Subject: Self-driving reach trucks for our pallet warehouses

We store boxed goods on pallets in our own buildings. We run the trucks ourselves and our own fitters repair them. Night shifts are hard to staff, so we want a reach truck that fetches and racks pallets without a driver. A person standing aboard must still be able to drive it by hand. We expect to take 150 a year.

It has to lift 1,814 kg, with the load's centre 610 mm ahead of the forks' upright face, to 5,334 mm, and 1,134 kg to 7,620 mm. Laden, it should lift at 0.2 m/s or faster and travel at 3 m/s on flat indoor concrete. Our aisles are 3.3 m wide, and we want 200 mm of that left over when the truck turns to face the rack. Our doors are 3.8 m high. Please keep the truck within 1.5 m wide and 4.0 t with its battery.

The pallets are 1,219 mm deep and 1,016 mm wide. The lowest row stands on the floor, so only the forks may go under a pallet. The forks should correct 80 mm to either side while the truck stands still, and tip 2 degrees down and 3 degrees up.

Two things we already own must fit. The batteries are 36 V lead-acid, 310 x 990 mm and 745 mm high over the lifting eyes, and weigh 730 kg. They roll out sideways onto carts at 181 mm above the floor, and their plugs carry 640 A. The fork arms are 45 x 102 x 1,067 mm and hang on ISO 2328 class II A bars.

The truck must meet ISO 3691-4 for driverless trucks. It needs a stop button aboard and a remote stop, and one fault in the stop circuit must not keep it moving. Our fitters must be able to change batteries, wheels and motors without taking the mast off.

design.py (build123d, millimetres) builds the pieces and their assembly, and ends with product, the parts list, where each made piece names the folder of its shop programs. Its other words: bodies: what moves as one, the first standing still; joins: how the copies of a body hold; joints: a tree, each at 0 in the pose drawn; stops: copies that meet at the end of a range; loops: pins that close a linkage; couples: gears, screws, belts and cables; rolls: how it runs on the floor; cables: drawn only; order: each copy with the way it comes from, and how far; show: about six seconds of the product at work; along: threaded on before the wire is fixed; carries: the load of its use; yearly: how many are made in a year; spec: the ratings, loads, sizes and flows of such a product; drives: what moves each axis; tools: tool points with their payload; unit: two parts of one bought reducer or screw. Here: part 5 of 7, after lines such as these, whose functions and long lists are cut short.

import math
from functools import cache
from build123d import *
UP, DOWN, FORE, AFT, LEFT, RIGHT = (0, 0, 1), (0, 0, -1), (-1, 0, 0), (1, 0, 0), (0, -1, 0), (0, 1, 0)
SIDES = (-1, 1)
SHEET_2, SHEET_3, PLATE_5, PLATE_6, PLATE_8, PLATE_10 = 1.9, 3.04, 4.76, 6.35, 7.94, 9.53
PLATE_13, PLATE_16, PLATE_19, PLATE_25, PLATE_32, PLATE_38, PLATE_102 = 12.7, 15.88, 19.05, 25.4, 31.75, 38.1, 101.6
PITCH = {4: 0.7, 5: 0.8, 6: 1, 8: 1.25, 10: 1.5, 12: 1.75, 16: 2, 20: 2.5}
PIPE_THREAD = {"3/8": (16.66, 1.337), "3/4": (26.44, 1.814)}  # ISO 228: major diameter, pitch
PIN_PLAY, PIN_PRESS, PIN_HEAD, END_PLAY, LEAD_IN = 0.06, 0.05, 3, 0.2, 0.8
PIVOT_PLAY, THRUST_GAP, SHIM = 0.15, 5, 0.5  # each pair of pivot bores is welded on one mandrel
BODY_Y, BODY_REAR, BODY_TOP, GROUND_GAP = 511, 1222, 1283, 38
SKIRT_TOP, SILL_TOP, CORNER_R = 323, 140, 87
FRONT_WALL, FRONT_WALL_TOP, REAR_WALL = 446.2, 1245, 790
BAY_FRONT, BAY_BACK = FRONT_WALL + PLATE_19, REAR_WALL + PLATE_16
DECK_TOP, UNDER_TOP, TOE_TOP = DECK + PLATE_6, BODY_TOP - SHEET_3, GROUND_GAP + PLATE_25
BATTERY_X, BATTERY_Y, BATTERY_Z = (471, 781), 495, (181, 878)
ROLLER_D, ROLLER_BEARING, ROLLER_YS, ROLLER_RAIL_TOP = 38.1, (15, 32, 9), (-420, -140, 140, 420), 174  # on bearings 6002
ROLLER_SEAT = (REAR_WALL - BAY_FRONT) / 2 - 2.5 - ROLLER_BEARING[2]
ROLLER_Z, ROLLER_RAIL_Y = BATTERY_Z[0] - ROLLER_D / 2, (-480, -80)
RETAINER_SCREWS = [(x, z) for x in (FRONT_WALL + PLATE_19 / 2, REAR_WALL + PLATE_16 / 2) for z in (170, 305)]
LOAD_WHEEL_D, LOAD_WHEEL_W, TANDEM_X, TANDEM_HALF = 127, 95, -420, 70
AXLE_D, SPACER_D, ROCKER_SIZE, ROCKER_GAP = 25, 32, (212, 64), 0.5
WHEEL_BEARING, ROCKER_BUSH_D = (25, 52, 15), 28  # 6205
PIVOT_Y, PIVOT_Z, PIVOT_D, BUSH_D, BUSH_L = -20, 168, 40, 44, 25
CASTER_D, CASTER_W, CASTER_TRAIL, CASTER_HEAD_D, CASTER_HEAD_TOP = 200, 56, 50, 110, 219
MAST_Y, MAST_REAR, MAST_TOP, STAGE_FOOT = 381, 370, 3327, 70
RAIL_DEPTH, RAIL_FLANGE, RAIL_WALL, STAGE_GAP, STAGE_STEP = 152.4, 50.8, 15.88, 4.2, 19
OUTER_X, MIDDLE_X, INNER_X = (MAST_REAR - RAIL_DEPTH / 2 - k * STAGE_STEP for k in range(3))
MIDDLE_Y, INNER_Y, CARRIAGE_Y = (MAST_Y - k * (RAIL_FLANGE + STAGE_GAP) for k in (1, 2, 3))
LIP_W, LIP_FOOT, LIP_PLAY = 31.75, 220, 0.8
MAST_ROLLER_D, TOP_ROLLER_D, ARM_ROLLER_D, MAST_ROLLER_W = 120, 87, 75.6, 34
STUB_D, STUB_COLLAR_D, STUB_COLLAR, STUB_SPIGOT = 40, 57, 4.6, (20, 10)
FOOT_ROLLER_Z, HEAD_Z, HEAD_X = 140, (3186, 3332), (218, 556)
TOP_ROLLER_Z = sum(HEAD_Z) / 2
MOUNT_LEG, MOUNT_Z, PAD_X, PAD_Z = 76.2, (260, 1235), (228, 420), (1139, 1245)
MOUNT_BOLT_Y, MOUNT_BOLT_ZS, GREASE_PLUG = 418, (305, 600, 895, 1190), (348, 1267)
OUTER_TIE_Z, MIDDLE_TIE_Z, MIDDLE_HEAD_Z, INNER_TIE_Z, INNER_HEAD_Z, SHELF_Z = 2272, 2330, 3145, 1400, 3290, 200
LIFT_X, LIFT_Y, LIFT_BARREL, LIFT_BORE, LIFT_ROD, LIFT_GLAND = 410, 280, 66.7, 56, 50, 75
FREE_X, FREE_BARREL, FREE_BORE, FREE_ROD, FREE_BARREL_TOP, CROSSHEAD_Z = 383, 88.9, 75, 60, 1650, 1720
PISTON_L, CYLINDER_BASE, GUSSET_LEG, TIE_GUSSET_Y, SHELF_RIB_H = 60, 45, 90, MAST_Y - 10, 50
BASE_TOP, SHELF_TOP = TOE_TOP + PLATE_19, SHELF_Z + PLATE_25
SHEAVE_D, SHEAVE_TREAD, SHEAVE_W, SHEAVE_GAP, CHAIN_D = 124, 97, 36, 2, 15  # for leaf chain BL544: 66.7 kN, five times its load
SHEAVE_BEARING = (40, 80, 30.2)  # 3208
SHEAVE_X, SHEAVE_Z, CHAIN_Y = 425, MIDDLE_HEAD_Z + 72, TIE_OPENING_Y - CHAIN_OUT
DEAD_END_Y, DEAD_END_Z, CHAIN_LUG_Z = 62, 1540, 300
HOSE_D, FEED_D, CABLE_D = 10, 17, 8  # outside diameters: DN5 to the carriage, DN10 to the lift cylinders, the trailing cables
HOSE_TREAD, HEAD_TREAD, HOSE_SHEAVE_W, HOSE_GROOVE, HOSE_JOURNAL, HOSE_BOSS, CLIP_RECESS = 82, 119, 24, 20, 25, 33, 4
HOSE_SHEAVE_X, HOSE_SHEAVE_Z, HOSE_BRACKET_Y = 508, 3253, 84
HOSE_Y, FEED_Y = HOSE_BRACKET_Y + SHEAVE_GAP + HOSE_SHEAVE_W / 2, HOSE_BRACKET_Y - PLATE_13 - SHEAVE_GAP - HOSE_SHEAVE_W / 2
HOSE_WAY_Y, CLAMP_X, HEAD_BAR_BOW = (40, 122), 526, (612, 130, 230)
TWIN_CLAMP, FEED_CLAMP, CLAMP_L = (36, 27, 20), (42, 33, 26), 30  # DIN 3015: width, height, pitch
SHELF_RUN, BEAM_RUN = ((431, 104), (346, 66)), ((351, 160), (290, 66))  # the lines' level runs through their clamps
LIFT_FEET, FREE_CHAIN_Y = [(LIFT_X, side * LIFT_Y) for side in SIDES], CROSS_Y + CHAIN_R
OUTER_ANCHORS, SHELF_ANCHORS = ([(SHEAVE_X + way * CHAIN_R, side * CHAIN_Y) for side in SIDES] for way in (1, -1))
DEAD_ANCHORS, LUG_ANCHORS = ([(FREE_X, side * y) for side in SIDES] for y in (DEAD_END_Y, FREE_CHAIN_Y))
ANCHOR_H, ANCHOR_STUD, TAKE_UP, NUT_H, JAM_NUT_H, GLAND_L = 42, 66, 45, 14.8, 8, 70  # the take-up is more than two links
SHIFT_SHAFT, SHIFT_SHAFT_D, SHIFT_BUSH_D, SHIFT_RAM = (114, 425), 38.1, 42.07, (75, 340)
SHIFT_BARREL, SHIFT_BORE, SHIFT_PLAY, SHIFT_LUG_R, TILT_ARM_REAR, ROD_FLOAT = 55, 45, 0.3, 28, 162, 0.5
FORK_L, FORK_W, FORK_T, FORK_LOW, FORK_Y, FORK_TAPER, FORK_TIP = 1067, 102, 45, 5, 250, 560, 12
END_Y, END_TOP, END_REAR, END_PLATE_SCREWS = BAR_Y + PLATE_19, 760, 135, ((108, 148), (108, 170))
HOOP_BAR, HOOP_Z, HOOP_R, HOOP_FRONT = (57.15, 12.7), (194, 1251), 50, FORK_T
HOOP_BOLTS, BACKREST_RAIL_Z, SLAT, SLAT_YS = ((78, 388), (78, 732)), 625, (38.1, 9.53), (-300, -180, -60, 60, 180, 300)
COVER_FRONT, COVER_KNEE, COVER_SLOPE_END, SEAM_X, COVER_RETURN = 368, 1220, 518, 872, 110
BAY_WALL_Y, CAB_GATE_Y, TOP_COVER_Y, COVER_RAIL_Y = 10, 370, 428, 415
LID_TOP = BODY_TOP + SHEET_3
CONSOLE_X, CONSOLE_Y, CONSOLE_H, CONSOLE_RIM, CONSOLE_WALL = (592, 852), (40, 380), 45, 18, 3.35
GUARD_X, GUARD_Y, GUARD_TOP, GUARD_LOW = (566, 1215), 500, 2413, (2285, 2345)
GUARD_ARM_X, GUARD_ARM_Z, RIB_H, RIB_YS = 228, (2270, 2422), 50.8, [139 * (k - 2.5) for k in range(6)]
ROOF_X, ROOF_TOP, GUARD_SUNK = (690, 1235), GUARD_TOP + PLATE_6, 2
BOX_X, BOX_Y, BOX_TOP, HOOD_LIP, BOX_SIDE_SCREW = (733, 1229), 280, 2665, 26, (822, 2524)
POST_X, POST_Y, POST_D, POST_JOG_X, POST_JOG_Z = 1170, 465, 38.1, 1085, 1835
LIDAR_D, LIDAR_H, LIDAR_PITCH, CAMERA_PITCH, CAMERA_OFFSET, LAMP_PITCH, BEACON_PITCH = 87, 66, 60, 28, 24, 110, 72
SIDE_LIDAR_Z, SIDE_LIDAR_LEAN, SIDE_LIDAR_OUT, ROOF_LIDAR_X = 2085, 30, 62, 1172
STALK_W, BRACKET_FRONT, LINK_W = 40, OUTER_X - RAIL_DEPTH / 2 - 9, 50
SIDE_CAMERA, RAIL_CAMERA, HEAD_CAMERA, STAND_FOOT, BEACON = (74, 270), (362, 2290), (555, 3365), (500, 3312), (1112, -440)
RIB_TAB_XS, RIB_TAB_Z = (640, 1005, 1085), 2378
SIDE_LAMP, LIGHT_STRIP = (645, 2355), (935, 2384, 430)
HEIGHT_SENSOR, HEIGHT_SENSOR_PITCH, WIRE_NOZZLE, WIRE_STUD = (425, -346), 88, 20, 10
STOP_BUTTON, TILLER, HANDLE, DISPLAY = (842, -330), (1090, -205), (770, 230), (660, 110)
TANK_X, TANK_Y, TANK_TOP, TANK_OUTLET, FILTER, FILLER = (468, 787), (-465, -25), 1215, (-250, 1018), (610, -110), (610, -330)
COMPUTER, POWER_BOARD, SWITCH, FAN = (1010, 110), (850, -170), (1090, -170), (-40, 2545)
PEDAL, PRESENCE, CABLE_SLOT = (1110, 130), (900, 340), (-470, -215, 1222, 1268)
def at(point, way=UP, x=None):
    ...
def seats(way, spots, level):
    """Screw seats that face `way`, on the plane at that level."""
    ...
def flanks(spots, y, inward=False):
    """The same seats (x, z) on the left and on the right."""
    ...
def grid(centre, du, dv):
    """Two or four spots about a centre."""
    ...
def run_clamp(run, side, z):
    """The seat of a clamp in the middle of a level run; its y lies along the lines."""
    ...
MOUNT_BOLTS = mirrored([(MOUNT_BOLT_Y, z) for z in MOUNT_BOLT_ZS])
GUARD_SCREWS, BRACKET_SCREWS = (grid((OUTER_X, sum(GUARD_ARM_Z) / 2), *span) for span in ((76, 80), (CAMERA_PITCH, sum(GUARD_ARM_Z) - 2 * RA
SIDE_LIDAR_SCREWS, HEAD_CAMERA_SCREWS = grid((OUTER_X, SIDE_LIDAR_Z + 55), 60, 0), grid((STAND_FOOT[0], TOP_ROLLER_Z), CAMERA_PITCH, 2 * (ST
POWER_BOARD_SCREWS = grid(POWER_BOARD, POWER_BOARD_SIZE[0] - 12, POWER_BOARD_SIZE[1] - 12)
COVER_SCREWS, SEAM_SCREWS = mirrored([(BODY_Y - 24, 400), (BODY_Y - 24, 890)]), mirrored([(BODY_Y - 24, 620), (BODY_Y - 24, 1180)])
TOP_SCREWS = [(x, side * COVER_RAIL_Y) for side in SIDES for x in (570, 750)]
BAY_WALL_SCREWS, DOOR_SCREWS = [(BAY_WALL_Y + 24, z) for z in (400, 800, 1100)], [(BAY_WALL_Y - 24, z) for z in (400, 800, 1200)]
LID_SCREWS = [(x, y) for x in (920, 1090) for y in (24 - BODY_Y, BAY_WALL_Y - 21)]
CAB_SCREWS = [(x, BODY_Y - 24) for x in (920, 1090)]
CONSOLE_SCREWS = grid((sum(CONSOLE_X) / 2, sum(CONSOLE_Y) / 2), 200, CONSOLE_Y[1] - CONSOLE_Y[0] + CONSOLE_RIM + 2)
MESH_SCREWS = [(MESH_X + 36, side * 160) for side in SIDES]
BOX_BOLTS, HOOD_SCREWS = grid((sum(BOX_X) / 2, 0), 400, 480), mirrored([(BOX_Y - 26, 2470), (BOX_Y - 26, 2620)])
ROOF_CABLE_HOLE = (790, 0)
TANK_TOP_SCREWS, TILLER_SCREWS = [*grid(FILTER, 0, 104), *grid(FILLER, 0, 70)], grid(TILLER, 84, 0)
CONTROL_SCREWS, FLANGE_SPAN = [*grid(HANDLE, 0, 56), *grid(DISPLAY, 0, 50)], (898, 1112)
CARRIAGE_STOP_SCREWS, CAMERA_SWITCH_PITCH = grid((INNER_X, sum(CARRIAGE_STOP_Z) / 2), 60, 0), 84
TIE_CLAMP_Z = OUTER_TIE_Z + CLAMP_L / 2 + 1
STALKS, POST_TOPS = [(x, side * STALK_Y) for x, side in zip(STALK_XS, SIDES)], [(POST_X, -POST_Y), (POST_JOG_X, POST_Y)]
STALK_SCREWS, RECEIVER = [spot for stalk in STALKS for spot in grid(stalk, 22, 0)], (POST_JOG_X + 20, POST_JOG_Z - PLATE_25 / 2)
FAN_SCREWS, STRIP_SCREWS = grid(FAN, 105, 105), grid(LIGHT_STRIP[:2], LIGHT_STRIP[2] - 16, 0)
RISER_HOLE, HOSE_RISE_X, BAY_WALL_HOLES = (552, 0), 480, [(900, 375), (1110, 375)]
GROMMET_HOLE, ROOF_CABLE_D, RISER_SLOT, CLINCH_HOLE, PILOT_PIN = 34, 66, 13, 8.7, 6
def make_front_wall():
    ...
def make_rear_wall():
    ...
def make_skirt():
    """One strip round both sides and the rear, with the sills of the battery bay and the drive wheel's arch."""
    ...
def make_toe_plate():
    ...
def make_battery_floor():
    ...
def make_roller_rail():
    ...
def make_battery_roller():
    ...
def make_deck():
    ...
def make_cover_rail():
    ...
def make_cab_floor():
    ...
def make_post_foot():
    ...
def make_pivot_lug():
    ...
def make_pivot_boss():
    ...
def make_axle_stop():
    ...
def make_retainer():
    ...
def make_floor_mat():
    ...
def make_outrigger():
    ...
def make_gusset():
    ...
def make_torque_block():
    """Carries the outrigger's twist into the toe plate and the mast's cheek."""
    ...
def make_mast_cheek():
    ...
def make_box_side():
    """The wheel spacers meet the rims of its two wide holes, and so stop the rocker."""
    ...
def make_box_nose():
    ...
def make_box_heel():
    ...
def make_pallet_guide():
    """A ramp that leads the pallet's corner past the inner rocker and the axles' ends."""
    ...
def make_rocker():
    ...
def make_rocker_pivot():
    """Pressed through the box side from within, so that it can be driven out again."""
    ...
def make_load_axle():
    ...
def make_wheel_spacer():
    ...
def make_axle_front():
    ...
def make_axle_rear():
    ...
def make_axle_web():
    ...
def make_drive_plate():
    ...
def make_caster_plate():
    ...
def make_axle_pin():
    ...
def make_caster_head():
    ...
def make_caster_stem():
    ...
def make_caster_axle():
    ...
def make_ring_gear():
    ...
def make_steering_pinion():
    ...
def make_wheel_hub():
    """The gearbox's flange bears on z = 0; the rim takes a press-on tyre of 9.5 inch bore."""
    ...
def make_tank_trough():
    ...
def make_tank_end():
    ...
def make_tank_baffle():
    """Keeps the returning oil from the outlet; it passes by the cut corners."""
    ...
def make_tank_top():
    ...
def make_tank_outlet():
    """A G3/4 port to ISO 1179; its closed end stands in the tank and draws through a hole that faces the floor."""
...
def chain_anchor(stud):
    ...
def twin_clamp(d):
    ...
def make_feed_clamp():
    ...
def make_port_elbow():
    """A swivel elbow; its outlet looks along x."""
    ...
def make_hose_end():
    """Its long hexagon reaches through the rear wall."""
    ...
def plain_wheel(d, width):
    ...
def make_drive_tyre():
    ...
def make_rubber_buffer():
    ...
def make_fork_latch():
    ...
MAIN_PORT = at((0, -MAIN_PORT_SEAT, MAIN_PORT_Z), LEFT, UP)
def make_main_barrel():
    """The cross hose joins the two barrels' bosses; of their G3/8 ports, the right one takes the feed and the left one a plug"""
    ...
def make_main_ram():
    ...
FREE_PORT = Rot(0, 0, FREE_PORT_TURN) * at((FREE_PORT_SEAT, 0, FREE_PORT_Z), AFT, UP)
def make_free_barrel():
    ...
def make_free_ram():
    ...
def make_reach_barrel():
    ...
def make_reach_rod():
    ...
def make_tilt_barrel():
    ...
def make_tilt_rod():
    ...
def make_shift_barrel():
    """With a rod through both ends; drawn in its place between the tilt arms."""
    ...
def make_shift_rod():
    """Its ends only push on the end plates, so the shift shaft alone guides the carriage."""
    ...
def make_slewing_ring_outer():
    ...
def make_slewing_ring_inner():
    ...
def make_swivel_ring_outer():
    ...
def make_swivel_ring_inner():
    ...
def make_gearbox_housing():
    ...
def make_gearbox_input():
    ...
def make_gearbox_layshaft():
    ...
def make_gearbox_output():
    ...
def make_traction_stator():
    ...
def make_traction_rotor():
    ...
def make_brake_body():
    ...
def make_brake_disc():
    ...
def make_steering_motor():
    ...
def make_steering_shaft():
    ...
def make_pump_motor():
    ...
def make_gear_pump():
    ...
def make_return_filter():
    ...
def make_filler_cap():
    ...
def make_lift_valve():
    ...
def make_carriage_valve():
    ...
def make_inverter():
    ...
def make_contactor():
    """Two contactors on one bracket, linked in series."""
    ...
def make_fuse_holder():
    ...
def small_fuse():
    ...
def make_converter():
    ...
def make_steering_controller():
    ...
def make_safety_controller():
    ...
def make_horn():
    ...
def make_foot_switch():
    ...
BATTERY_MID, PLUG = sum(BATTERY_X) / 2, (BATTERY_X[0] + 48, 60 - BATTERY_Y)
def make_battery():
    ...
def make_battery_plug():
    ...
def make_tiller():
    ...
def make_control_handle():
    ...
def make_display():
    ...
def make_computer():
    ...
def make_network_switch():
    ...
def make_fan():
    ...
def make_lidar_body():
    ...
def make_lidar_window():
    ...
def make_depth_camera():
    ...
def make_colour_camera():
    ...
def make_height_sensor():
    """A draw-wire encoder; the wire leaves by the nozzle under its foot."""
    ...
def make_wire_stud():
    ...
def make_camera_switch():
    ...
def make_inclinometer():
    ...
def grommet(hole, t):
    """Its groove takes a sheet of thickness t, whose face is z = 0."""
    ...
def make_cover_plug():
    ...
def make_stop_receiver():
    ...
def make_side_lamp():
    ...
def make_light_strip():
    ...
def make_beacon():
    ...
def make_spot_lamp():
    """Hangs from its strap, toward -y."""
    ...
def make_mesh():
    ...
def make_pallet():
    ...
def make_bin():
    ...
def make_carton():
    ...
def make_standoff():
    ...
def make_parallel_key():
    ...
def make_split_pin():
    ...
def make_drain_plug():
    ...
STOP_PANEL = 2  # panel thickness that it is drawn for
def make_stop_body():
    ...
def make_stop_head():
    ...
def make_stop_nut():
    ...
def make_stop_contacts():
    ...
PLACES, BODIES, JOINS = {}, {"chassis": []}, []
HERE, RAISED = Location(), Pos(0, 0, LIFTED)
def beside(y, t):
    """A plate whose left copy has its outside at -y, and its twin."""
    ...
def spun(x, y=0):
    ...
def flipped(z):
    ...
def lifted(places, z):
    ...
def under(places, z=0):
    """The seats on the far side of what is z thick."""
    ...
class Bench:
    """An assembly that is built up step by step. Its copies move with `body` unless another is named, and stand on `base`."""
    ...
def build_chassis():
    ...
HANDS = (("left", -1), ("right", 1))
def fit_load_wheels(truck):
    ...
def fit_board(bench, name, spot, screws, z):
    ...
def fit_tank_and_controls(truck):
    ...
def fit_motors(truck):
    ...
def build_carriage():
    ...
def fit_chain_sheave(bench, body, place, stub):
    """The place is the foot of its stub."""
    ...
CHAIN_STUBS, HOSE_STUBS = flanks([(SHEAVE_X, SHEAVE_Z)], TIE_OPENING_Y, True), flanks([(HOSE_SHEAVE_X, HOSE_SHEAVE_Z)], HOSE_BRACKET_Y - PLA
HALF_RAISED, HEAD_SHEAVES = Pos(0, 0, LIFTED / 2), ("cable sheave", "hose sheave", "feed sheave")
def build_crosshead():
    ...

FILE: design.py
def moving_stage(name, rail, ties, x, y):
    """Two rails with their ties, lips and foot rollers."""
    stage, step = Bench(name, name), Pos(x - MIDDLE_X, MIDDLE_Y - y, 0)
    first = stage.put(ties[0])
    rails = stage.put(rail, spun(x), FORE, to=[first])
    others = [stage.put(tie, way=AFT, to=[rails]) for tie in ties[1:]]
    stage.put("Rail lip", [step * place for place in beside(y + LIP_W, LIP_W)], LEFT, to=[rails])
    stage.rollers("Mast roller", flanks([(x + STAGE_STEP, FOOT_ROLLER_Z)], y), rails)
    return stage, others[-1]


def fit_top_rollers(stage, rail, x, y, screw, grip):
    places, stubs = flanks([(x, TOP_ROLLER_Z)], y - RAIL_WALL, True), []
    for (hand, _), place in zip(HANDS, places):
        roller = Bench(f"{stage.name} {hand} roller", stage.body)
        stubs += roller.put("Top stub", [place])
        roller.fit("Top roller", lifted([place], STUB_COLLAR), to=[stubs[-1:]], how="press")
        stage.take(roller)
    stage.dowels(under(places), stubs, [f"{rail}-1", f"{rail}-2"], screw, grip)


def build_inner_stage():
    stage, _ = moving_stage("inner stage", "Inner rail", ("Cylinder shelf", "Inner tie", "Inner head tie"), INNER_X, INNER_Y)
    stage.put("Shelf rib", way=DOWN, to=[["Cylinder shelf-1"]])
    stage.anchors(SHELF_ANCHORS, SHELF_TOP)
    stage.clamps([run_clamp(SHELF_RUN, side, SHELF_TOP) for side in SIDES], CABLE_D, HOSE_D)
    stage.take(build_carriage(), UP, 3000)
    stage.put("Carriage stop", spun(INNER_X), travel=60)
    stage.screw("Flat screw M10x35", flanks(CARRIAGE_STOP_SCREWS, INNER_Y))
    foot = Pos(FREE_X, 0, SHELF_TOP)
    stage.unit([("Free barrel", foot, None), ("Free ram", HALF_RAISED * foot, "crosshead")], [(0, 0, INNER_TIE_Z - SHELF_Z + 5), (300, 0, 0)])
    stage.screw("Flat screw M20x50", [at((FREE_X, 0, SHELF_Z), DOWN)])
    stage.fit("Port elbow", [foot * FREE_PORT], 30)
    stage.anchors(DEAD_ANCHORS, DEAD_END_Z, take_up=True)
    stage.take(build_crosshead(), [(0, 0, 20), (300, 0, 0)])
    stage.screw("Cap screw M16x50", [HALF_RAISED * at((FREE_X, 0, CROSSHEAD_Z + PLATE_25))], body="crosshead")
    return stage


def build_middle_stage():
    stage, head = moving_stage("middle stage", "Middle rail", ("Middle foot tie", "Middle tie", "Middle head tie"), MIDDLE_X, MIDDLE_Y)
    brackets, stubs = stage.put("Sheave bracket", spun(SHEAVE_X), to=[head]), []
    left, right = stage.put("Hose bracket", beside(HOSE_BRACKET_Y, PLATE_13), to=[head])
    journals = stage.fit("Hose stub", HOSE_STUBS[:1], 20, to=[[left]]) + 2 * stage.fit("Twin stub", HOSE_STUBS[1:], 50, to=[[right]])
    stage.fit("Wire stud", seats(DOWN, [HEIGHT_SENSOR], MIDDLE_TIE_Z), 15)
    stage.take(build_inner_stage(), UP, MAST_TOP)
    places = lifted(HOSE_STUBS + under(HOSE_STUBS[1:]), PLATE_13 / 2 + SHEAVE_GAP)
    stage.fit("Head sheave", places, 30, body=list(HEAD_SHEAVES))
    stage.clip(HOSE_JOURNAL, lifted(places, HOSE_SHEAVE_W), journals)
    fit_top_rollers(stage, "Middle rail", MIDDLE_X, MIDDLE_Y, "Flat screw M20x50", RAIL_WALL)
    for (hand, _), place in zip(HANDS, CHAIN_STUBS):
        sheave = Bench(f"{hand} sheave on its stub", stage.body)
        stubs += sheave.put("Sheave stub", [place])
        fit_chain_sheave(sheave, f"{hand} main sheave", place, stubs[-1:])
        stage.take(sheave)
    stage.dowels(under(CHAIN_STUBS), stubs, brackets, "Flat screw M20x50", PLATE_16)
    return stage


def build_mast():
    mast = Bench("mast", "chassis")
    base = mast.put("Base tie")
    rails = mast.put("Outer rail", spun(OUTER_X), FORE, to=[base])
    mast.put("Tie gusset", beside(TIE_GUSSET_Y, PLATE_6), AFT, to=[rails, mast.put("Outer tie", way=AFT, to=[rails])])
    mast.put("Head bar", way=AFT, to=[mast.put("Head side", flipped(TOP_ROLLER_Z), LEFT, to=[rails])])
    angles = mast.put("Mount angle", flipped(sum(MOUNT_Z) / 2), AFT, to=[rails])
    mast.put("Mast pad", beside(MAST_Y + PLATE_19, PLATE_19), LEFT, to=[rails, angles])
    feet = [place * Pos(LIFT_X, -LIFT_Y, BASE_TOP) for place in spun(LIFT_X)]
    for foot in feet:
        mast.unit([("Main barrel", foot, None), ("Main ram", foot, "middle stage")], UP, MAST_TOP)
    mast.screw("Flat screw M20x40", seats(DOWN, LIFT_FEET, TOE_TOP))
    mast.anchors(OUTER_ANCHORS, OUTER_TIE_Z + PLATE_25, take_up=True)
    mast.mount("Height sensor", [at((*HEIGHT_SENSOR, OUTER_TIE_Z), DOWN, AFT)], HEIGHT_SENSOR_PITCH)
    mast.clamps([at((CLAMP_X, side * HOSE_Y, TIE_CLAMP_Z), AFT, RIGHT) for side in SIDES], CABLE_D, HOSE_D)
    mast.mount("Feed clamp", [at((CLAMP_X, FEED_Y, TIE_CLAMP_Z), AFT, RIGHT)], FEED_CLAMP[2], screw="Bolt M6x40", z=FEED_CLAMP[1])
    mast.screw("Bolt M8x16", [place * seat for place in spun(OUTER_X) for seat in seats(LEFT, [GREASE_PLUG], -MAST_Y)])
    mast.take(build_middle_stage(), UP, MAST_TOP)
    mast.screw("Cap screw M16x50", seats(UP, LIFT_FEET, MIDDLE_HEAD_Z + PLATE_25), body="middle stage")
    fit_top_rollers(mast, "Outer rail", OUTER_X, MAST_Y, "Flat screw M20x70", RAIL_WALL + PLATE_19)
    for name, foot in zip(("Drain plug", "Port elbow"), feet):
        mast.fit(name, [foot * MAIN_PORT], 25)
    return mast


def clinched(name, places):
    """A cover with self-clinching nuts pressed into its back."""
    bench = Bench(name.lower(), "chassis")
    bench.fit("Clinch nut", places, 10, to=[bench.put(name)], how="press")
    return bench


def build_top_cover():
    cover, console = clinched("Top cover", seats(DOWN, CONSOLE_SCREWS + MESH_SCREWS, BODY_TOP)), Bench("console", "chassis", Pos(0, 0, LID_TOP))
    cover.fit("Grommet", seats(UP, [RISER_HOLE], LID_TOP), 20)
    cover.fit("Cover plug", seats(UP, (FILTER, FILLER), LID_TOP), 20)
    cover.unit([(name, Pos(*STOP_BUTTON, LID_TOP), None) for name in ("Stop body", "Stop head")])
    cover.put("Stop nut", [Pos(*STOP_BUTTON, BODY_TOP + STOP_PANEL)], DOWN)
    cover.put("Stop contacts", [Pos(*STOP_BUTTON, LID_TOP)], DOWN)
    console.put("Console")
    console.put("Control handle", [Pos(*HANDLE, CONSOLE_H)])
    console.put("Display", [Pos(*DISPLAY, CONSOLE_H)])
    console.screw_plastic(seats(DOWN, CONTROL_SCREWS, CONSOLE_H - CONSOLE_WALL))
    cover.take(console)
    cover.screw_plastic(seats(UP, CONSOLE_SCREWS, LID_TOP + CONSOLE_WALL))
    return cover


def fit_body(truck):
    left, (door_pins, seam_screws) = Bench("left cover", "chassis"), (SEAM_SCREWS[:2], SEAM_SCREWS[2:])
    left.put("Pilot pin", seats(AFT, door_pins, SEAM_X - SHEET_3), FORE, 20, to=[left.put("Left cover")], how="press")
    truck.take(left, LEFT)
    truck.take(clinched("Right cover", seats(FORE, seam_screws, SEAM_X - SHEET_3)), RIGHT)
    for side in SIDES:
        truck.screw("Bolt M6x16", seats(AFT, [spot for spot in COVER_SCREWS if spot[0] * side > 0], BAY_BACK + SHEET_3), via=[(0, -side * 55, 0), (600, 0, 0)])
    fit_motors(truck)
    truck.take(clinched("Bay wall", seats(DOWN, LID_SCREWS[1::2], UNDER_TOP) + seats(FORE, DOOR_SCREWS, BODY_REAR - 2 * SHEET_3)), UP, 1000)
    truck.screw("Bolt M6x16", seats(AFT, BAY_WALL_SCREWS, BAY_BACK + SHEET_3))
    truck.fit("Grommet", seats(RIGHT, BAY_WALL_HOLES, BAY_WALL_Y + SHEET_3), 20)
    truck.take(clinched("Motor door", seats(DOWN, LID_SCREWS[::2], UNDER_TOP)), [(12, 0, 0), (0, -560, 0)])
    truck.put("Cab wall", way=AFT, travel=400)
    truck.screw("Bolt M6x12", seats(AFT, seam_screws, SEAM_X + SHEET_3))
    truck.screw("Bolt M6x10", seats(UP, CAB_SCREWS, SKIRT_TOP + SHEET_3), via=[(0, -60, 0), (0, 0, 1000)])
    truck.screw("Button screw M6x12", seats(AFT, DOOR_SCREWS, BODY_REAR))
    truck.mount("Foot switch", [at((*spot, SKIRT_TOP), UP, RIGHT) for spot in (PEDAL, PRESENCE)], 130, screw="Cap screw M6x12")
    truck.put("Floor mat", to=[["Cab floor-1"]], how="glue")
    truck.take(clinched("Motor lid", seats(DOWN, TILLER_SCREWS, BODY_TOP)))
    truck.screw("Button screw M6x12", seats(UP, LID_SCREWS, LID_TOP))
    truck.mount("Tiller", [Pos(*TILLER, LID_TOP)], 84, screw="Cap screw M6x16")
    truck.take(build_top_cover())
    truck.screw("Button screw M6x16", seats(UP, TOP_SCREWS, LID_TOP))
    screen = Bench("screen", "chassis")
    clips = [Pos(0, y, z) * Rot(turn, 0, 0) for z, turn in ((LID_TOP, 0), (OUTER_TIE_Z, 180)) for _, y in MESH_SCREWS]
    screen.put("Mesh clip", clips, AFT, to=[screen.put("Mesh")])
    truck.take(screen, LEFT, 900)
    truck.screw("Button screw M6x12", [place * Pos(MESH_SCREWS[0][0], 0, SHEET_3) for place in clips])


def on_flank(spot, y, side):
    """On an outside face, the unit's own y upward."""
    return at((spot[0], side * y, spot[1]), (0, side, 0), (-side, 0, 0))


def build_guard():
    guard = Bench("guard", "chassis")
    front = guard.put("Guard front")
    guard.put("Guard arm", flipped(sum(GUARD_ARM_Z) / 2), FORE, to=[front])
    ribs = guard.put("Guard rib", [Pos(0, y, 0) for y in RIB_YS], to=[front])
    rear = guard.put("Guard rear", way=AFT, to=[ribs])
    sides = guard.put("Guard side", beside(GUARD_Y, PLATE_13), LEFT, to=[front, rear])
    guard.put("Roof plate", to=[sides, rear, ribs])
    guard.fit("Roof grommet", [Pos(*ROOF_CABLE_HOLE, ROOF_TOP)], 20)
    stalks = seats(UP, STALKS, GUARD_TOP)
    guard.put("Sensor stalk", stalks, DOWN)
    guard.screw("Flat screw M6x20", seats(UP, STALK_SCREWS, ROOF_TOP))
    guard.mount("Depth camera", [stalks[0] * STALK_END], CAMERA_PITCH)
    guard.lidar(stalks[1] * STALK_BACK, STALK_W, "Cap screw M6x50")
    guard.mount("Colour camera", [on_flank((RIB_TAB_XS[0], RIB_TAB_Z), RIB_YS[4] + PLATE_10 / 2, side) for side in SIDES], CAMERA_PITCH, via=[(0, 0, -150)])
    for x, y in zip(RIB_TAB_XS[1:], RIB_YS[4:]):
        guard.mount("Spot lamp", [on_flank((x, RIB_TAB_Z), y + PLATE_10 / 2, -1)], CAMERA_PITCH, via=[(-120, 0, 0), (0, 0, -150)])
    guard.mount("Side lamp", [on_flank(SIDE_LAMP, GUARD_Y, side) for side in SIDES], LAMP_PITCH)
    guard.mount("Light strip", [on_flank(LIGHT_STRIP, GUARD_Y, side) for side in SIDES], LIGHT_STRIP[2] - 16)
    guard.mount("Beacon", [Pos(*BEACON, ROOF_TOP)], BEACON_PITCH)
    return guard


BOX_FLOOR = ROOF_TOP + SHEET_3


def fit_guard(truck):
    truck.put("Left post", travel=1000)
    post = Bench("right post", "chassis")
    post.put("Post head", to=[post.put("Post link", to=[post.put("Right post")])])
    post.mount("Stop receiver", [at((RECEIVER[0], POST_Y - LINK_W / 2, RECEIVER[1]), LEFT, AFT)], CAMERA_PITCH)
    truck.take(post, UP, 1000)
    truck.screw("Bolt M12x30", seats(DOWN, grid((POST_X, 0), 0, 2 * POST_Y), SKIRT_TOP - PLATE_6))
    truck.take(build_guard(), [(0, 0, 135), (700, 0, 0)])
    truck.screw("Flat screw M12x30", flanks(GUARD_SCREWS, MAST_Y + PLATE_19 - GUARD_SUNK))
    truck.screw("Bolt M12x30", seats(UP, POST_TOPS, ROOF_TOP))
    truck.take(clinched("Box base", seats(AFT, HOOD_SCREWS, BOX_X[0] + SHEET_2 + SHEET_3) + seats(FORE, HOOD_SCREWS, BOX_X[1] - SHEET_2 - SHEET_3)))
    truck.screw("Bolt M6x10", seats(UP, BOX_BOLTS, BOX_FLOOR))
    truck.screw("Button screw M6x10", seats(LEFT, [BOX_SIDE_SCREW], -BOX_Y))
    truck.mount("Computer", [Pos(*COMPUTER, BOX_FLOOR)], 290, 140, "Cap screw M4x16", 8)
    truck.mount("Network switch", [Pos(*SWITCH, BOX_FLOOR)], 170, 0, "Cap screw M4x16", 8)
    fit_board(truck, "Power board", POWER_BOARD, POWER_BOARD_SCREWS, BOX_FLOOR)
    hood = Bench("hood", "chassis")
    hood.put("Box hood")
    hood.fit("Fan", [at((BOX_X[0] + SHEET_2, *FAN), AFT, RIGHT)])
    hood.screw("Cap screw M4x12", seats(FORE, FAN_SCREWS, BOX_X[0]))
    hood.lidar(Pos(ROOF_LIDAR_X, 0, BOX_TOP), SHEET_2, "Cap screw M6x12")
    truck.take(hood, UP, 260)
    truck.screw("Button screw M6x10", seats(FORE, HOOD_SCREWS, BOX_X[0]) + seats(AFT, HOOD_SCREWS, BOX_X[1]))


def fit_mast_sensors(truck):
    truck.put("Lidar shelf", spun(OUTER_X), LEFT)
    truck.screw("Bolt M8x16", flanks(SIDE_LIDAR_SCREWS, MAST_Y + PLATE_5))
    for place in spun(OUTER_X):
        truck.lidar(place * shelf_seat(PLATE_5), PLATE_5, "Bolt M6x16")
    stand = MAST_Y + PLATE_19 + PLATE_6
    truck.put("Camera stand", beside(stand, PLATE_6), LEFT)
    truck.screw("Cap screw M4x16", flanks(grid(STAND_FOOT, CAMERA_PITCH, 0), stand))
    truck.mount("Colour camera", [on_flank(HEAD_CAMERA, stand, side) for side in SIDES], CAMERA_PITCH)
    truck.put("Camera bracket", way=FORE)
    truck.screw("Cap screw M4x12", seats(RIGHT, grid((OUTER_X, RAIL_CAMERA[1]), CAMERA_PITCH, 0), MAST_Y + PLATE_19 + PLATE_5))
    truck.mount("Depth camera", [at((BRACKET_FRONT, *RAIL_CAMERA), FORE, RIGHT)], CAMERA_PITCH)


def fit_forks(truck):
    forks, backrest = Bench("forks", "fork carriage", RAISED), Bench("backrest", "fork carriage", RAISED)
    tines = forks.put("Fork", beside(FORK_Y, 0), LEFT, 260)
    forks.fit("Fork latch", [place * LATCH_SEAT for place in beside(FORK_Y, 0)])
    hoop = backrest.put("Backrest hoop")
    rail = backrest.put("Backrest rail", way=FORE, to=[hoop])
    backrest.put("Backrest slat", [Pos(0, y, 0) for y in SLAT_YS], FORE, to=[hoop, rail])
    backrest.mount("Depth camera", [at((SIDE_CAMERA[0], side * (END_Y + HOOP_BAR[1]), SIDE_CAMERA[1]), (0, side, 0), AFT) for side in SIDES], CAMERA_PITCH)
    forks.take(backrest, FORE, 300)
    forks.screw("Bolt M12x30", flanks(HOOP_BOLTS, END_Y + HOOP_BAR[1]))
    truck.steps += forks.steps
    return tines


def build_truck():
    truck = Bench("truck", "chassis")
    truck.steps += build_chassis().steps
    fit_load_wheels(truck)
    fit_tank_and_controls(truck)
    truck.take(build_mast(), FORE, 1100)
    truck.screw("Bolt M16x30", seats(FORE, MOUNT_BOLTS, FRONT_WALL - PLATE_13))
    fit_body(truck)
    fit_guard(truck)
    fit_mast_sensors(truck)
    tines = fit_forks(truck)
    rollers = []
    for k, y in enumerate(ROLLER_YS):
        roller, place = Bench(f"battery roller {k + 1}", "chassis"), at(((BAY_FRONT + REAR_WALL) / 2, y, ROLLER_Z), AFT)
        rollers += roller.put("Battery roller", [place])
        roller.fit("Roller bearing", lifted([place, *under([place])], ROLLER_SEAT), 15, to=[rollers[-1:]], how="press")
        truck.take(roller, UP, 60)
    battery = truck.put("Battery", way=LEFT, travel=1050, to=[rollers], how="rests")
    truck.put("Battery plug", [Pos(*PLUG, BATTERY_Z[1])], LEFT, to=[battery], how="rests")  # its halves plug together and lie on the battery by their leads
    truck.put("Retainer", beside(BODY_Y, PLATE_10), LEFT, 20)
    truck.screw("Button screw M8x20", flanks(RETAINER_SCREWS, BODY_Y))
    load = Bench("load", "fork carriage", RAISED)
    pallet = load.put("Pallet", way=FORE, travel=1100, to=[tines], how="rests")
    load.put("Carton", to=[load.put("Bin", to=[pallet], how="rests")], how="rests")
    return truck.steps + load.steps


ORDER = build_truck()

if __name__ == "__main__":
    assembly = Compound(children=[
        *[place * make_toe_plate() for place in PLACES["Toe plate"]],  # Toe plate
        *[place * make_front_wall() for place in PLACES["Front wall"]],  # Front wall
        *[place * make_battery_floor() for place in PLACES["Battery floor"]],  # Battery floor
        *[place * make_deck() for place in PLACES["Deck"]],  # Deck
        *[place * make_cover_rail() for place in PLACES["Cover rail"]],  # Cover rail
        *[place * make_roller_rail() for place in PLACES["Roller rail"]],  # Roller rail
        *[place * make_rear_wall() for place in PLACES["Rear wall"]],  # Rear wall
        *[place * make_skirt() for place in PLACES["Skirt"]],  # Skirt
        *[place * make_pivot_boss() for place in PLACES["Pivot boss"]],  # Pivot boss
        *[place * make_pivot_lug() for place in PLACES["Pivot lug"]],  # Pivot lug
        *[place * make_axle_stop() for place in PLACES["Axle stop"]],  # Axle stop
        *[place * make_cab_floor() for place in PLACES["Cab floor"]],  # Cab floor
        *[place * make_post_foot() for place in PLACES["Post foot"]],  # Post foot
        *[place * make_mast_cheek() for place in PLACES["Mast cheek"]],  # Mast cheek
        *[place * make_torque_block() for place in PLACES["Torque block"]],  # Torque block
        *[place * make_outrigger() for place in PLACES["Outrigger"]],  # Outrigger
        *[place * make_gusset() for place in PLACES["Gusset"]],  # Gusset
        *[place * make_box_heel() for place in PLACES["Box heel"]],  # Box heel
        *[place * make_box_side() for place in PLACES["Box side"]],  # Box side
        *[place * make_box_nose() for place in PLACES["Box nose"]],  # Box nose
        *[place * make_pallet_guide() for place in PLACES["Pallet guide"]],  # Pallet guide
        *[place * make_rocker_pivot() for place in PLACES["Rocker pivot"]],  # Rocker pivot
        *[place * plain_wheel(LOAD_WHEEL_D, LOAD_WHEEL_W) for place in PLACES["Load wheel"]],  # Load wheel
        *[place * sleeve(33.7, *WHEEL_BEARING[1:]) for place in PLACES["Wheel bearing outer"]],  # Wheel bearing outer
        *[place * sleeve(AXLE_D, 33.6, WHEEL_BEARING[2]) for place in PLACES["Wheel bearing inner"]],  # Wheel bearing inner
        *[place * make_wheel_spacer() for place in PLACES["Wheel spacer"]],  # Wheel spacer
        *[place * make_rocker() for place in PLACES["Rocker"]],  # Rocker
        *[place * sleeve(AXLE_D, ROCKER_BUSH_D + PIN_PRESS, PLATE_8) for place in PLACES["Rocker bush"]],  # Rocker bush
        *[place * make_load_axle() for place in PLACES["Load axle"]],  # Load axle
        *[place * circlip(25) for place in PLACES["Circlip 25"]],  # Circlip 25

        *[place * make_tank_trough() for place in PLACES["Tank trough"]],  # Tank trough
        *[place * make_tank_end() for place in PLACES["Tank end"]],  # Tank end
        *[place * make_tank_baffle() for place in PLACES["Tank baffle"]],  # Tank baffle
        *[place * make_tank_outlet() for place in PLACES["Tank outlet"]],  # Tank outlet
        *[place * make_drain_boss() for place in PLACES["Drain boss"]],  # Drain boss
        *[place * make_drain_plug() for place in PLACES["Drain plug"]],  # Drain plug
        *[place * make_hose_end() for place in PLACES["Hose end"]],  # Hose end
        *[place * make_tank_top() for place in PLACES["Tank top"]],  # Tank top
        *[place * make_return_filter() for place in PLACES["Return filter"]],  # Return filter
        *[place * make_filler_cap() for place in PLACES["Filler cap"]],  # Filler cap
        *[place * make_lift_valve() for place in PLACES["Lift valve"]],  # Lift valve
        *[place * make_inverter() for place in PLACES["Inverter"]],  # Inverter
        *[place * make_contactor() for place in PLACES["Contactor"]],  # Contactor
        *[place * make_fuse_holder() for place in PLACES["Fuse holder"]],  # Fuse holder
        *[place * make_converter() for place in PLACES["Converter"]],  # Converter
        *[place * make_steering_controller() for place in PLACES["Steering controller"]],  # Steering controller
        *[place * small_fuse() for place in PLACES["Steering fuse"]],  # Steering fuse
        *[place * small_fuse() for place in PLACES["Control fuse"]],  # Control fuse
        *[place * make_safety_controller() for place in PLACES["Safety controller"]],  # Safety controller
        *[place * make_horn() for place in PLACES["Horn"]],  # Horn
        *[place * make_standoff() for place in PLACES["Standoff"]],  # Standoff
        *[place * make_interface_board() for place in PLACES["Interface board"]],  # Interface board
        *[place * make_base_tie() for place in PLACES["Base tie"]],  # Base tie
        *[place * make_outer_rail() for place in PLACES["Outer rail"]],  # Outer rail
        *[place * make_outer_tie() for place in PLACES["Outer tie"]],  # Outer tie
        *[place * make_tie_gusset() for place in PLACES["Tie gusset"]],  # Tie gusset
        *[place * make_head_side() for place in PLACES["Head side"]],  # Head side
        *[place * make_head_bar() for place in PLACES["Head bar"]],  # Head bar
        *[place * make_mount_angle() for place in PLACES["Mount angle"]],  # Mount angle
        *[place * make_mast_pad() for place in PLACES["Mast pad"]],  # Mast pad
        *[place * make_main_barrel() for place in PLACES["Main barrel"]],  # Main barrel
        *[place * make_main_ram() for place in PLACES["Main ram"]],  # Main ram
        *[place * chain_anchor(ANCHOR_STUD) for place in PLACES["Chain anchor"]],  # Chain anchor
        *[place * chain_anchor(ANCHOR_STUD + TAKE_UP) for place in PLACES["Chain adjuster"]],  # Chain adjuster
        *[place * hex_nut(NUT_H) for place in PLACES["Anchor nut"]],  # Anchor nut
        *[place * hex_nut(JAM_NUT_H) for place in PLACES["Jam nut"]],  # Jam nut
        *[place * make_split_pin() for place in PLACES["Split pin"]],  # Split pin
        *[place * make_height_sensor() for place in PLACES["Height sensor"]],  # Height sensor
        *[place * make_wire_stud() for place in PLACES["Wire stud"]],  # Wire stud
        *[place * twin_clamp(CABLE_D) for place in PLACES["Twin clamp 8"]],  # Twin clamp 8
        *[place * twin_clamp(HOSE_D) for place in PLACES["Twin clamp 10"]],  # Twin clamp 10
        *[place * make_feed_clamp() for place in PLACES["Feed clamp"]],  # Feed clamp
        *[place * make_middle_foot_tie() for place in PLACES["Middle foot tie"]],  # Middle foot tie
        *[place * make_middle_rail() for place in PLACES["Middle rail"]],  # Middle rail
        *[place * make_middle_tie() for place in PLACES["Middle tie"]],  # Middle tie
        *[place * make_middle_head_tie() for place in PLACES["Middle head tie"]],  # Middle head tie
        *[place * make_rail_lip() for place in PLACES["Rail lip"]],  # Rail lip
        *[place * make_roller_stub() for place in PLACES["Roller stub"]],  # Roller stub
        *[place * mast_roller(MAST_ROLLER_D) for place in PLACES["Mast roller"]],  # Mast roller
        *[place * make_sheave_bracket() for place in PLACES["Sheave bracket"]],  # Sheave bracket
        *[place * make_hose_bracket() for place in PLACES["Hose bracket"]],  # Hose bracket
        *[place * make_hose_stub() for place in PLACES["Hose stub"]],  # Hose stub
        *[place * make_twin_stub() for place in PLACES["Twin stub"]],  # Twin stub
        *[place * make_head_sheave() for place in PLACES["Head sheave"]],  # Head sheave
        *[place * make_hose_sheave() for place in PLACES["Hose sheave"]],  # Hose sheave
        *[place * make_cylinder_shelf() for place in PLACES["Cylinder shelf"]],  # Cylinder shelf
        *[place * make_inner_rail() for place in PLACES["Inner rail"]],  # Inner rail
        *[place * make_carriage_stop() for place in PLACES["Carriage stop"]],  # Carriage stop
        *[place * make_inner_tie() for place in PLACES["Inner tie"]],  # Inner tie
        *[place * make_inner_head_tie() for place in PLACES["Inner head tie"]],  # Inner head tie
        *[place * make_shelf_rib() for place in PLACES["Shelf rib"]],  # Shelf rib
        *[place * make_top_beam() for place in PLACES["Top beam"]],  # Top beam
        *[place * make_carriage_side() for place in PLACES["Carriage side"]],  # Carriage side
        *[place * make_low_beam() for place in PLACES["Low beam"]],  # Low beam
        *[place * make_chain_lug() for place in PLACES["Chain lug"]],  # Chain lug
        *[place * make_pivot_ear() for place in PLACES["Pivot ear"]],  # Pivot ear
        *[place * make_cylinder_lug() for place in PLACES["Cylinder lug"]],  # Cylinder lug
        *[place * make_cylinder_pin() for place in PLACES["Cylinder pin"]],  # Cylinder pin
        *[place * make_carriage_valve() for place in PLACES["Carriage valve"]],  # Carriage valve
        *[place * make_arm_plate() for place in PLACES["Arm plate"]],  # Arm plate
        *[place * make_rod_lug() for place in PLACES["Rod lug"]],  # Rod lug
        *[place * make_inner_arm() for place in PLACES["Inner arm"]],  # Inner arm
        *[place * mast_roller(ARM_ROLLER_D) for place in PLACES["Arm roller"]],  # Arm roller
        *[place * sleeve(PIVOT_D, BUSH_D + PIN_PRESS, BUSH_L) for place in PLACES["Pivot bush"]],  # Pivot bush
        *[place * make_inclinometer() for place in PLACES["Inclinometer"]],  # Inclinometer
        *[place * make_thrust_washer() for place in PLACES["Thrust washer"]],  # Thrust washer
        *[place * make_outer_arm() for place in PLACES["Outer arm"]],  # Outer arm
        *[place * make_arm_tie() for place in PLACES["Arm tie"]],  # Arm tie
        *[place * make_crossing_pin() for place in PLACES["Crossing pin"]],  # Crossing pin
        *[place * sleeve(PIVOT_D, 50, SHIM) for place in PLACES["Shim ring"]],  # Shim ring
        *[place * circlip(40) for place in PLACES["Circlip 40"]],  # Circlip 40
        *[place * make_flanged_pin() for place in PLACES["Flanged pin"]],  # Flanged pin
        *[place * make_reach_barrel() for place in PLACES["Reach barrel"]],  # Reach barrel
        *[place * make_reach_rod() for place in PLACES["Reach rod"]],  # Reach rod
        *[place * circlip(20) for place in PLACES["Circlip 20"]],  # Circlip 20
        *[place * make_frame_beam() for place in PLACES["Frame beam"]],  # Frame beam
        *[place * make_frame_upright() for place in PLACES["Frame upright"]],  # Frame upright
        *[place * make_hose_bar() for place in PLACES["Hose bar"]],  # Hose bar
        *[place * make_camera_switch() for place in PLACES["Camera switch"]],  # Camera switch
        *[place * make_frame_guide() for place in PLACES["Frame guide"]],  # Frame guide
        *[place * make_guide_tie() for place in PLACES["Guide tie"]],  # Guide tie
        *[place * make_tilt_lug() for place in PLACES["Tilt lug"]],  # Tilt lug
        *[place * make_tilt_bar() for place in PLACES["Tilt bar"]],  # Tilt bar
        *[place * make_tilt_arm() for place in PLACES["Tilt arm"]],  # Tilt arm
        *[place * make_keeper() for place in PLACES["Keeper"]],  # Keeper
        *[place * sleeve(SHIFT_SHAFT_D + SHIFT_PLAY, SHIFT_BUSH_D + PIN_PRESS, PLATE_25) for place in PLACES["Shift bush"]],  # Shift bush
        *[place * make_wear_pad() for place in PLACES["Wear pad"]],  # Wear pad
        *[place * make_shift_barrel() for place in PLACES["Shift barrel"]],  # Shift barrel
        *[place * make_shift_rod() for place in PLACES["Shift rod"]],  # Shift rod
        *[place * make_barrel_shim() for place in PLACES["Barrel shim"]],  # Barrel shim
        *[place * make_tilt_barrel() for place in PLACES["Tilt barrel"]],  # Tilt barrel
        *[place * make_tilt_rod() for place in PLACES["Tilt rod"]],  # Tilt rod
        *[place * make_tilt_base_pin() for place in PLACES["Tilt base pin"]],  # Tilt base pin
        *[place * make_tilt_rod_pin() for place in PLACES["Tilt rod pin"]],  # Tilt rod pin
        *[place * make_left_end_plate() for place in PLACES["Left end plate"]],  # Left end plate
        *[place * make_fork_bar() for place in PLACES["Fork bar"]],  # Fork bar
        *[place * make_right_end_plate() for place in PLACES["Right end plate"]],  # Right end plate
        *[place * make_shift_lug() for place in PLACES["Shift lug"]],  # Shift lug
        *[place * make_fork_stop() for place in PLACES["Fork stop"]],  # Fork stop
        *[place * make_depth_camera() for place in PLACES["Depth camera"]],  # Depth camera
        *[place * make_shift_shaft() for place in PLACES["Shift shaft"]],  # Shift shaft
        *[place * make_free_barrel() for place in PLACES["Free barrel"]],  # Free barrel
        *[place * make_free_ram() for place in PLACES["Free ram"]],  # Free ram
        *[place * make_port_elbow() for place in PLACES["Port elbow"]],  # Port elbow
        *[place * make_crosshead_plate() for place in PLACES["Crosshead plate"]],  # Crosshead plate
        *[place * make_crosshead_cap() for place in PLACES["Crosshead cap"]],  # Crosshead cap
        *[place * make_crosshead_stub() for place in PLACES["Crosshead stub"]],  # Crosshead stub
        *[place * make_chain_sheave() for place in PLACES["Chain sheave"]],  # Chain sheave
        *[place * sleeve(*SHEAVE_BEARING) for place in PLACES["Sheave bearing"]],  # Sheave bearing
        *[place * make_top_stub() for place in PLACES["Top stub"]],  # Top stub
        *[place * mast_roller(TOP_ROLLER_D) for place in PLACES["Top roller"]],  # Top roller
        *[place * make_sheave_stub() for place in PLACES["Sheave stub"]],  # Sheave stub
        *[place * make_stub_dowel() for place in PLACES["Stub dowel"]],  # Stub dowel
        *[place * make_left_cover() for place in PLACES["Left cover"]],  # Left cover
        *[place * make_pilot_pin() for place in PLACES["Pilot pin"]],  # Pilot pin
        *[place * make_right_cover() for place in PLACES["Right cover"]],  # Right cover
        *[place * make_clinch_nut() for place in PLACES["Clinch nut"]],  # Clinch nut
        *[place * make_axle_front() for place in PLACES["Axle front"]],  # Axle front
        *[place * make_axle_web() for place in PLACES["Axle web"]],  # Axle web
        *[place * make_axle_rear() for place in PLACES["Axle rear"]],  # Axle rear
        *[place * make_caster_plate() for place in PLACES["Caster plate"]],  # Caster plate
        *[place * make_drive_plate() for place in PLACES["Drive plate"]],  # Drive plate
        *[place * make_steering_motor() for place in PLACES["Steering motor"]],  # Steering motor
        *[place * make_steering_shaft() for place in PLACES["Steering shaft"]],  # Steering shaft
        *[place * make_parallel_key() for place in PLACES["Parallel key"]],  # Parallel key
        *[place * make_steering_pinion() for place in PLACES["Steering pinion"]],  # Steering pinion
        *[place * sleeve(10.5, 30, 2.5) for place in PLACES["Large washer"]],  # Large washer
        *[place * make_gearbox_housing() for place in PLACES["Gearbox housing"]],  # Gearbox housing
        *[place * make_gearbox_input() for place in PLACES["Gearbox input"]],  # Gearbox input
        *[place * make_gearbox_layshaft() for place in PLACES["Gearbox layshaft"]],  # Gearbox layshaft
        *[place * make_gearbox_output() for place in PLACES["Gearbox output"]],  # Gearbox output
        *[place * make_ring_gear() for place in PLACES["Ring gear"]],  # Ring gear
        *[place * make_slewing_ring_inner() for place in PLACES["Slewing ring inner"]],  # Slewing ring inner
        *[place * make_slewing_ring_outer() for place in PLACES["Slewing ring outer"]],  # Slewing ring outer
        *[place * make_dowel_pin() for place in PLACES["Dowel pin"]],  # Dowel pin
        *[place * make_wheel_hub() for place in PLACES["Wheel hub"]],  # Wheel hub
        *[place * make_drive_tyre() for place in PLACES["Drive tyre"]],  # Drive tyre
        *[place * make_traction_stator() for place in PLACES["Traction stator"]],  # Traction stator
        *[place * make_traction_rotor() for place in PLACES["Traction rotor"]],  # Traction rotor
        *[place * make_brake_body() for place in PLACES["Brake body"]],  # Brake body
        *[place * make_brake_disc() for place in PLACES["Brake disc"]],  # Brake disc
        *[place * make_caster_head() for place in PLACES["Caster head"]],  # Caster head
        *[place * make_caster_stem() for place in PLACES["Caster stem"]],  # Caster stem
        *[place * make_swivel_ring_inner() for place in PLACES["Swivel ring inner"]],  # Swivel ring inner
        *[place * make_swivel_ring_outer() for place in PLACES["Swivel ring outer"]],  # Swivel ring outer
        *[place * make_caster_axle() for place in PLACES["Caster axle"]],  # Caster axle
        *[place * plain_wheel(CASTER_D, CASTER_W) for place in PLACES["Caster wheel"]],  # Caster wheel
        *[place * make_axle_pin() for place in PLACES["Axle pin"]],  # Axle pin
        *[place * make_pump_bracket() for place in PLACES["Pump bracket"]],  # Pump bracket
        *[place * make_rubber_buffer() for place in PLACES["Rubber buffer"]],  # Rubber buffer
        *[place * make_pump_motor() for place in PLACES["Pump motor"]],  # Pump motor
        *[place * make_gear_pump() for place in PLACES["Gear pump"]],  # Gear pump
        *[place * make_bay_wall() for place in PLACES["Bay wall"]],  # Bay wall
        *[place * grommet(GROMMET_HOLE, SHEET_3) for place in PLACES["Grommet"]],  # Grommet
        *[place * make_cover_plug() for place in PLACES["Cover plug"]],  # Cover plug
        *[place * make_motor_door() for place in PLACES["Motor door"]],  # Motor door
        *[place * make_cab_wall() for place in PLACES["Cab wall"]],  # Cab wall
        *[place * make_foot_switch() for place in PLACES["Foot switch"]],  # Foot switch
        *[place * make_floor_mat() for place in PLACES["Floor mat"]],  # Floor mat
        *[place * make_motor_lid() for place in PLACES["Motor lid"]],  # Motor lid
        *[place * make_tiller() for place in PLACES["Tiller"]],  # Tiller
        *[place * make_top_cover() for place in PLACES["Top cover"]],  # Top cover
        *[place * make_stop_body() for place in PLACES["Stop body"]],  # Stop body
        *[place * make_stop_head() for place in PLACES["Stop head"]],  # Stop head
        *[place * make_stop_nut() for place in PLACES["Stop nut"]],  # Stop nut
        *[place * make_stop_contacts() for place in PLACES["Stop contacts"]],  # Stop contacts
        *[place * make_console() for place in PLACES["Console"]],  # Console
        *[place * make_control_handle() for place in PLACES["Control handle"]],  # Control handle
        *[place * make_display() for place in PLACES["Display"]],  # Display
        *[place * sleeve(6.4, 12, 1.6) for place in PLACES["Washer"]],  # Washer
        *[place * make_mesh() for place in PLACES["Mesh"]],  # Mesh
        *[place * make_mesh_clip() for place in PLACES["Mesh clip"]],  # Mesh clip
        *[place * make_left_post() for place in PLACES["Left post"]],  # Left post
        *[place * make_right_post() for place in PLACES["Right post"]],  # Right post
        *[place * make_post_link() for place in PLACES["Post link"]],  # Post link
        *[place * make_post_head() for place in PLACES["Post head"]],  # Post head
        *[place * make_stop_receiver() for place in PLACES["Stop receiver"]],  # Stop receiver
        *[place * make_guard_front() for place in PLACES["Guard front"]],  # Guard front
        *[place * make_guard_arm() for place in PLACES["Guard arm"]],  # Guard arm
        *[place * make_guard_rib() for place in PLACES["Guard rib"]],  # Guard rib
        *[place * make_guard_rear() for place in PLACES["Guard rear"]],  # Guard rear
        *[place * make_guard_side() for place in PLACES["Guard side"]],  # Guard side
        *[place * make_roof_plate() for place in PLACES["Roof plate"]],  # Roof plate
        *[place * grommet(ROOF_CABLE_D, PLATE_6) for place in PLACES["Roof grommet"]],  # Roof grommet
        *[place * make_sensor_stalk() for place in PLACES["Sensor stalk"]],  # Sensor stalk
        *[place * make_lidar_body() for place in PLACES["Lidar body"]],  # Lidar body
        *[place * make_lidar_window() for place in PLACES["Lidar window"]],  # Lidar window
        *[place * make_colour_camera() for place in PLACES["Colour camera"]],  # Colour camera
        *[place * make_spot_lamp() for place in PLACES["Spot lamp"]],  # Spot lamp
        *[place * make_side_lamp() for place in PLACES["Side lamp"]],  # Side lamp
        *[place * make_light_strip() for place in PLACES["Light strip"]],  # Light strip
        *[place * make_beacon() for place in PLACES["Beacon"]],  # Beacon
        *[place * make_box_base() for place in PLACES["Box base"]],  # Box base
        *[place * make_computer() for place in PLACES["Computer"]],  # Computer
        *[place * make_network_switch() for place in PLACES["Network switch"]],  # Network switch
        *[place * make_power_board() for place in PLACES["Power board"]],  # Power board
        *[place * make_box_hood() for place in PLACES["Box hood"]],  # Box hood
        *[place * make_fan() for place in PLACES["Fan"]],  # Fan
        *[place * make_lidar_shelf() for place in PLACES["Lidar shelf"]],  # Lidar shelf
        *[place * make_camera_stand() for place in PLACES["Camera stand"]],  # Camera stand
        *[place * make_camera_bracket() for place in PLACES["Camera bracket"]],  # Camera bracket
        *[place * make_fork() for place in PLACES["Fork"]],  # Fork
        *[place * make_fork_latch() for place in PLACES["Fork latch"]],  # Fork latch
        *[place * make_backrest_hoop() for place in PLACES["Backrest hoop"]],  # Backrest hoop
        *[place * make_backrest_rail() for place in PLACES["Backrest rail"]],  # Backrest rail
        *[place * make_backrest_slat() for place in PLACES["Backrest slat"]],  # Backrest slat
        *[place * make_battery_roller() for place in PLACES["Battery roller"]],  # Battery roller
        *[place * sleeve(*ROLLER_BEARING) for place in PLACES["Roller bearing"]],  # Roller bearing
        *[place * make_battery() for place in PLACES["Battery"]],  # Battery
        *[place * make_battery_plug() for place in PLACES["Battery plug"]],  # Battery plug
        *[place * make_retainer() for place in PLACES["Retainer"]],  # Retainer
        *[place * make_pallet() for place in PLACES["Pallet"]],  # Pallet
        *[place * make_bin() for place in PLACES["Bin"]],  # Bin
        *[place * make_carton() for place in PLACES["Carton"]],  # Carton
        *[place * button_screw(6, 10) for place in PLACES["Button screw M6x10"]],  # Button screw M6x10
        *[place * button_screw(6, 12) for place in PLACES["Button screw M6x12"]],  # Button screw M6x12
        *[place * button_screw(6, 16) for place in PLACES["Button screw M6x16"]],  # Button screw M6x16
        *[place * button_screw(8, 20) for place in PLACES["Button screw M8x20"]],  # Button screw M8x20
        *[place * cap_screw(10, 25) for place in PLACES["Cap screw M10x25"]],  # Cap screw M10x25
        *[place * cap_screw(10, 70) for place in PLACES["Cap screw M10x70"]],  # Cap screw M10x70
        *[place * cap_screw(16, 50) for place in PLACES["Cap screw M16x50"]],  # Cap screw M16x50
        *[place * cap_screw(4, 12) for place in PLACES["Cap screw M4x12"]],  # Cap screw M4x12
        *[place * cap_screw(4, 16) for place in PLACES["Cap screw M4x16"]],  # Cap screw M4x16
        *[place * cap_screw(4, 8) for place in PLACES["Cap screw M4x8"]],  # Cap screw M4x8
        *[place * cap_screw(6, 12) for place in PLACES["Cap screw M6x12"]],  # Cap screw M6x12
        *[place * cap_screw(6, 16) for place in PLACES["Cap screw M6x16"]],  # Cap screw M6x16
        *[place * cap_screw(6, 50) for place in PLACES["Cap screw M6x50"]],  # Cap screw M6x50
        *[place * cap_screw(8, 30) for place in PLACES["Cap screw M8x30"]],  # Cap screw M8x30
        *[place * cap_screw(8, 40) for place in PLACES["Cap screw M8x40"]],  # Cap screw M8x40
        *[place * cap_screw(8, 80) for place in PLACES["Cap screw M8x80"]],  # Cap screw M8x80
        *[place * flat_screw(12, 30) for place in PLACES["Flat screw M12x30"]],  # Flat screw M12x30
        *[place * flat_screw(12, 40) for place in PLACES["Flat screw M12x40"]],  # Flat screw M12x40
        *[place * flat_screw(20, 40) for place in PLACES["Flat screw M20x40"]],  # Flat screw M20x40
        *[place * flat_screw(20, 50) for place in PLACES["Flat screw M20x50"]],  # Flat screw M20x50
        *[place * flat_screw(20, 70) for place in PLACES["Flat screw M20x70"]],  # Flat screw M20x70
        *[place * flat_screw(10, 35) for place in PLACES["Flat screw M10x35"]],  # Flat screw M10x35
        *[place * flat_screw(6, 16) for place in PLACES["Flat screw M6x16"]],  # Flat screw M6x16
        *[place * flat_screw(6, 20) for place in PLACES["Flat screw M6x20"]],  # Flat screw M6x20
        *[place * hex_bolt(10, 20) for place in PLACES["Bolt M10x20"]],  # Bolt M10x20
        *[place * hex_bolt(10, 25) for place in PLACES["Bolt M10x25"]],  # Bolt M10x25
        *[place * hex_bolt(10, 35) for place in PLACES["Bolt M10x35"]],  # Bolt M10x35
        *[place * hex_bolt(10, 40) for place in PLACES["Bolt M10x40"]],  # Bolt M10x40
        *[place * hex_bolt(12, 30) for place in PLACES["Bolt M12x30"]],  # Bolt M12x30
        *[place * hex_bolt(12, 40) for place in PLACES["Bolt M12x40"]],  # Bolt M12x40
        *[place * hex_bolt(16, 30) for place in PLACES["Bolt M16x30"]],  # Bolt M16x30
        *[place * hex_bolt(6, 10) for place in PLACES["Bolt M6x10"]],  # Bolt M6x10
        *[place * hex_bolt(6, 12) for place in PLACES["Bolt M6x12"]],  # Bolt M6x12
        *[place * hex_bolt(6, 16) for place in PLACES["Bolt M6x16"]],  # Bolt M6x16
        *[place * hex_bolt(6, 20) for place in PLACES["Bolt M6x20"]],  # Bolt M6x20
        *[place * hex_bolt(6, 40) for place in PLACES["Bolt M6x40"]],  # Bolt M6x40
        *[place * hex_bolt(8, 16) for place in PLACES["Bolt M8x16"]],  # Bolt M8x16
        *[place * hex_bolt(8, 20) for place in PLACES["Bolt M8x20"]],  # Bolt M8x20
    ])


# ---- The product ----

S355, SHEET_STEEL, ALLOY = "structural steel S355", "steel DC01", "alloy steel 42CrMo4"
CHASSIS_GREY, MAST_BLACK, NAVY, ZINC, BRIGHT = "#3b3b3e paint", "#28282b paint", "#20336b paint", "zinc steel", "bright steel"
BLACK, CHROME, ALUMINIUM = "black paint", "chrome", "aluminium"


def made(material, finish, *names):
    return {name: {"folder": name.lower().replace(" ", "_"), "material": material, "finish": finish} for name in names}


def bought(name, finish, grams, *threads, material="steel"):
    return {"bought": name, "material": material, "finish": finish, "grams": grams, **({"threads": [t for group in threads for t in group]} if threads else {})}


def tapped(places, d, depth, male=False, pitch=None):
    return [{"male": male, "d": d, "pitch": pitch or PITCH[d], "from": tuple(place.position), "to": tuple((place * Pos(0, 0, -depth)).position)} for place in places]


def pipe_thread(places, size, depth, male=False):
    d, pitch = PIPE_THREAD[size]
    return tapped(places, d, depth, male, pitch)


def screw_entry(name):
    # Every screw goes in with medium threadlocker
    kind, size = name.rsplit(" ", 1)
    standard = {"Bolt": "ISO4017", "Cap screw": "ISO4762", "Button screw": "ISO7380", "Flat screw": "ISO10642"}[kind]
    if size.startswith("M20"):
        length = int(size[4:])
        return bought(f"countersunk socket screw DIN 7991 {size}, 10.9", "blackened steel", 50 + 2 * length, tapped([Pos(0, 0, -10.2)], 20, length - 10.2, True))
    return {"bought": f"{standard} {size}"}


MAIN_CYLINDER = "hydraulic lift cylinder, single acting, displacement type, ram 50, stroke 2615, 210 bar, with velocity fuse"
FREE_CYLINDER = "hydraulic free lift cylinder, single acting, bore 75, ram 60, stroke 1170, 210 bar, with velocity fuse and CAN stroke sensor"
REACH_CYLINDER, TILT_CYLINDER = "hydraulic cylinder 40 x 25 x 150, double acting, 210 bar", "hydraulic cylinder 63 x 35 x 50, double acting, 210 bar"
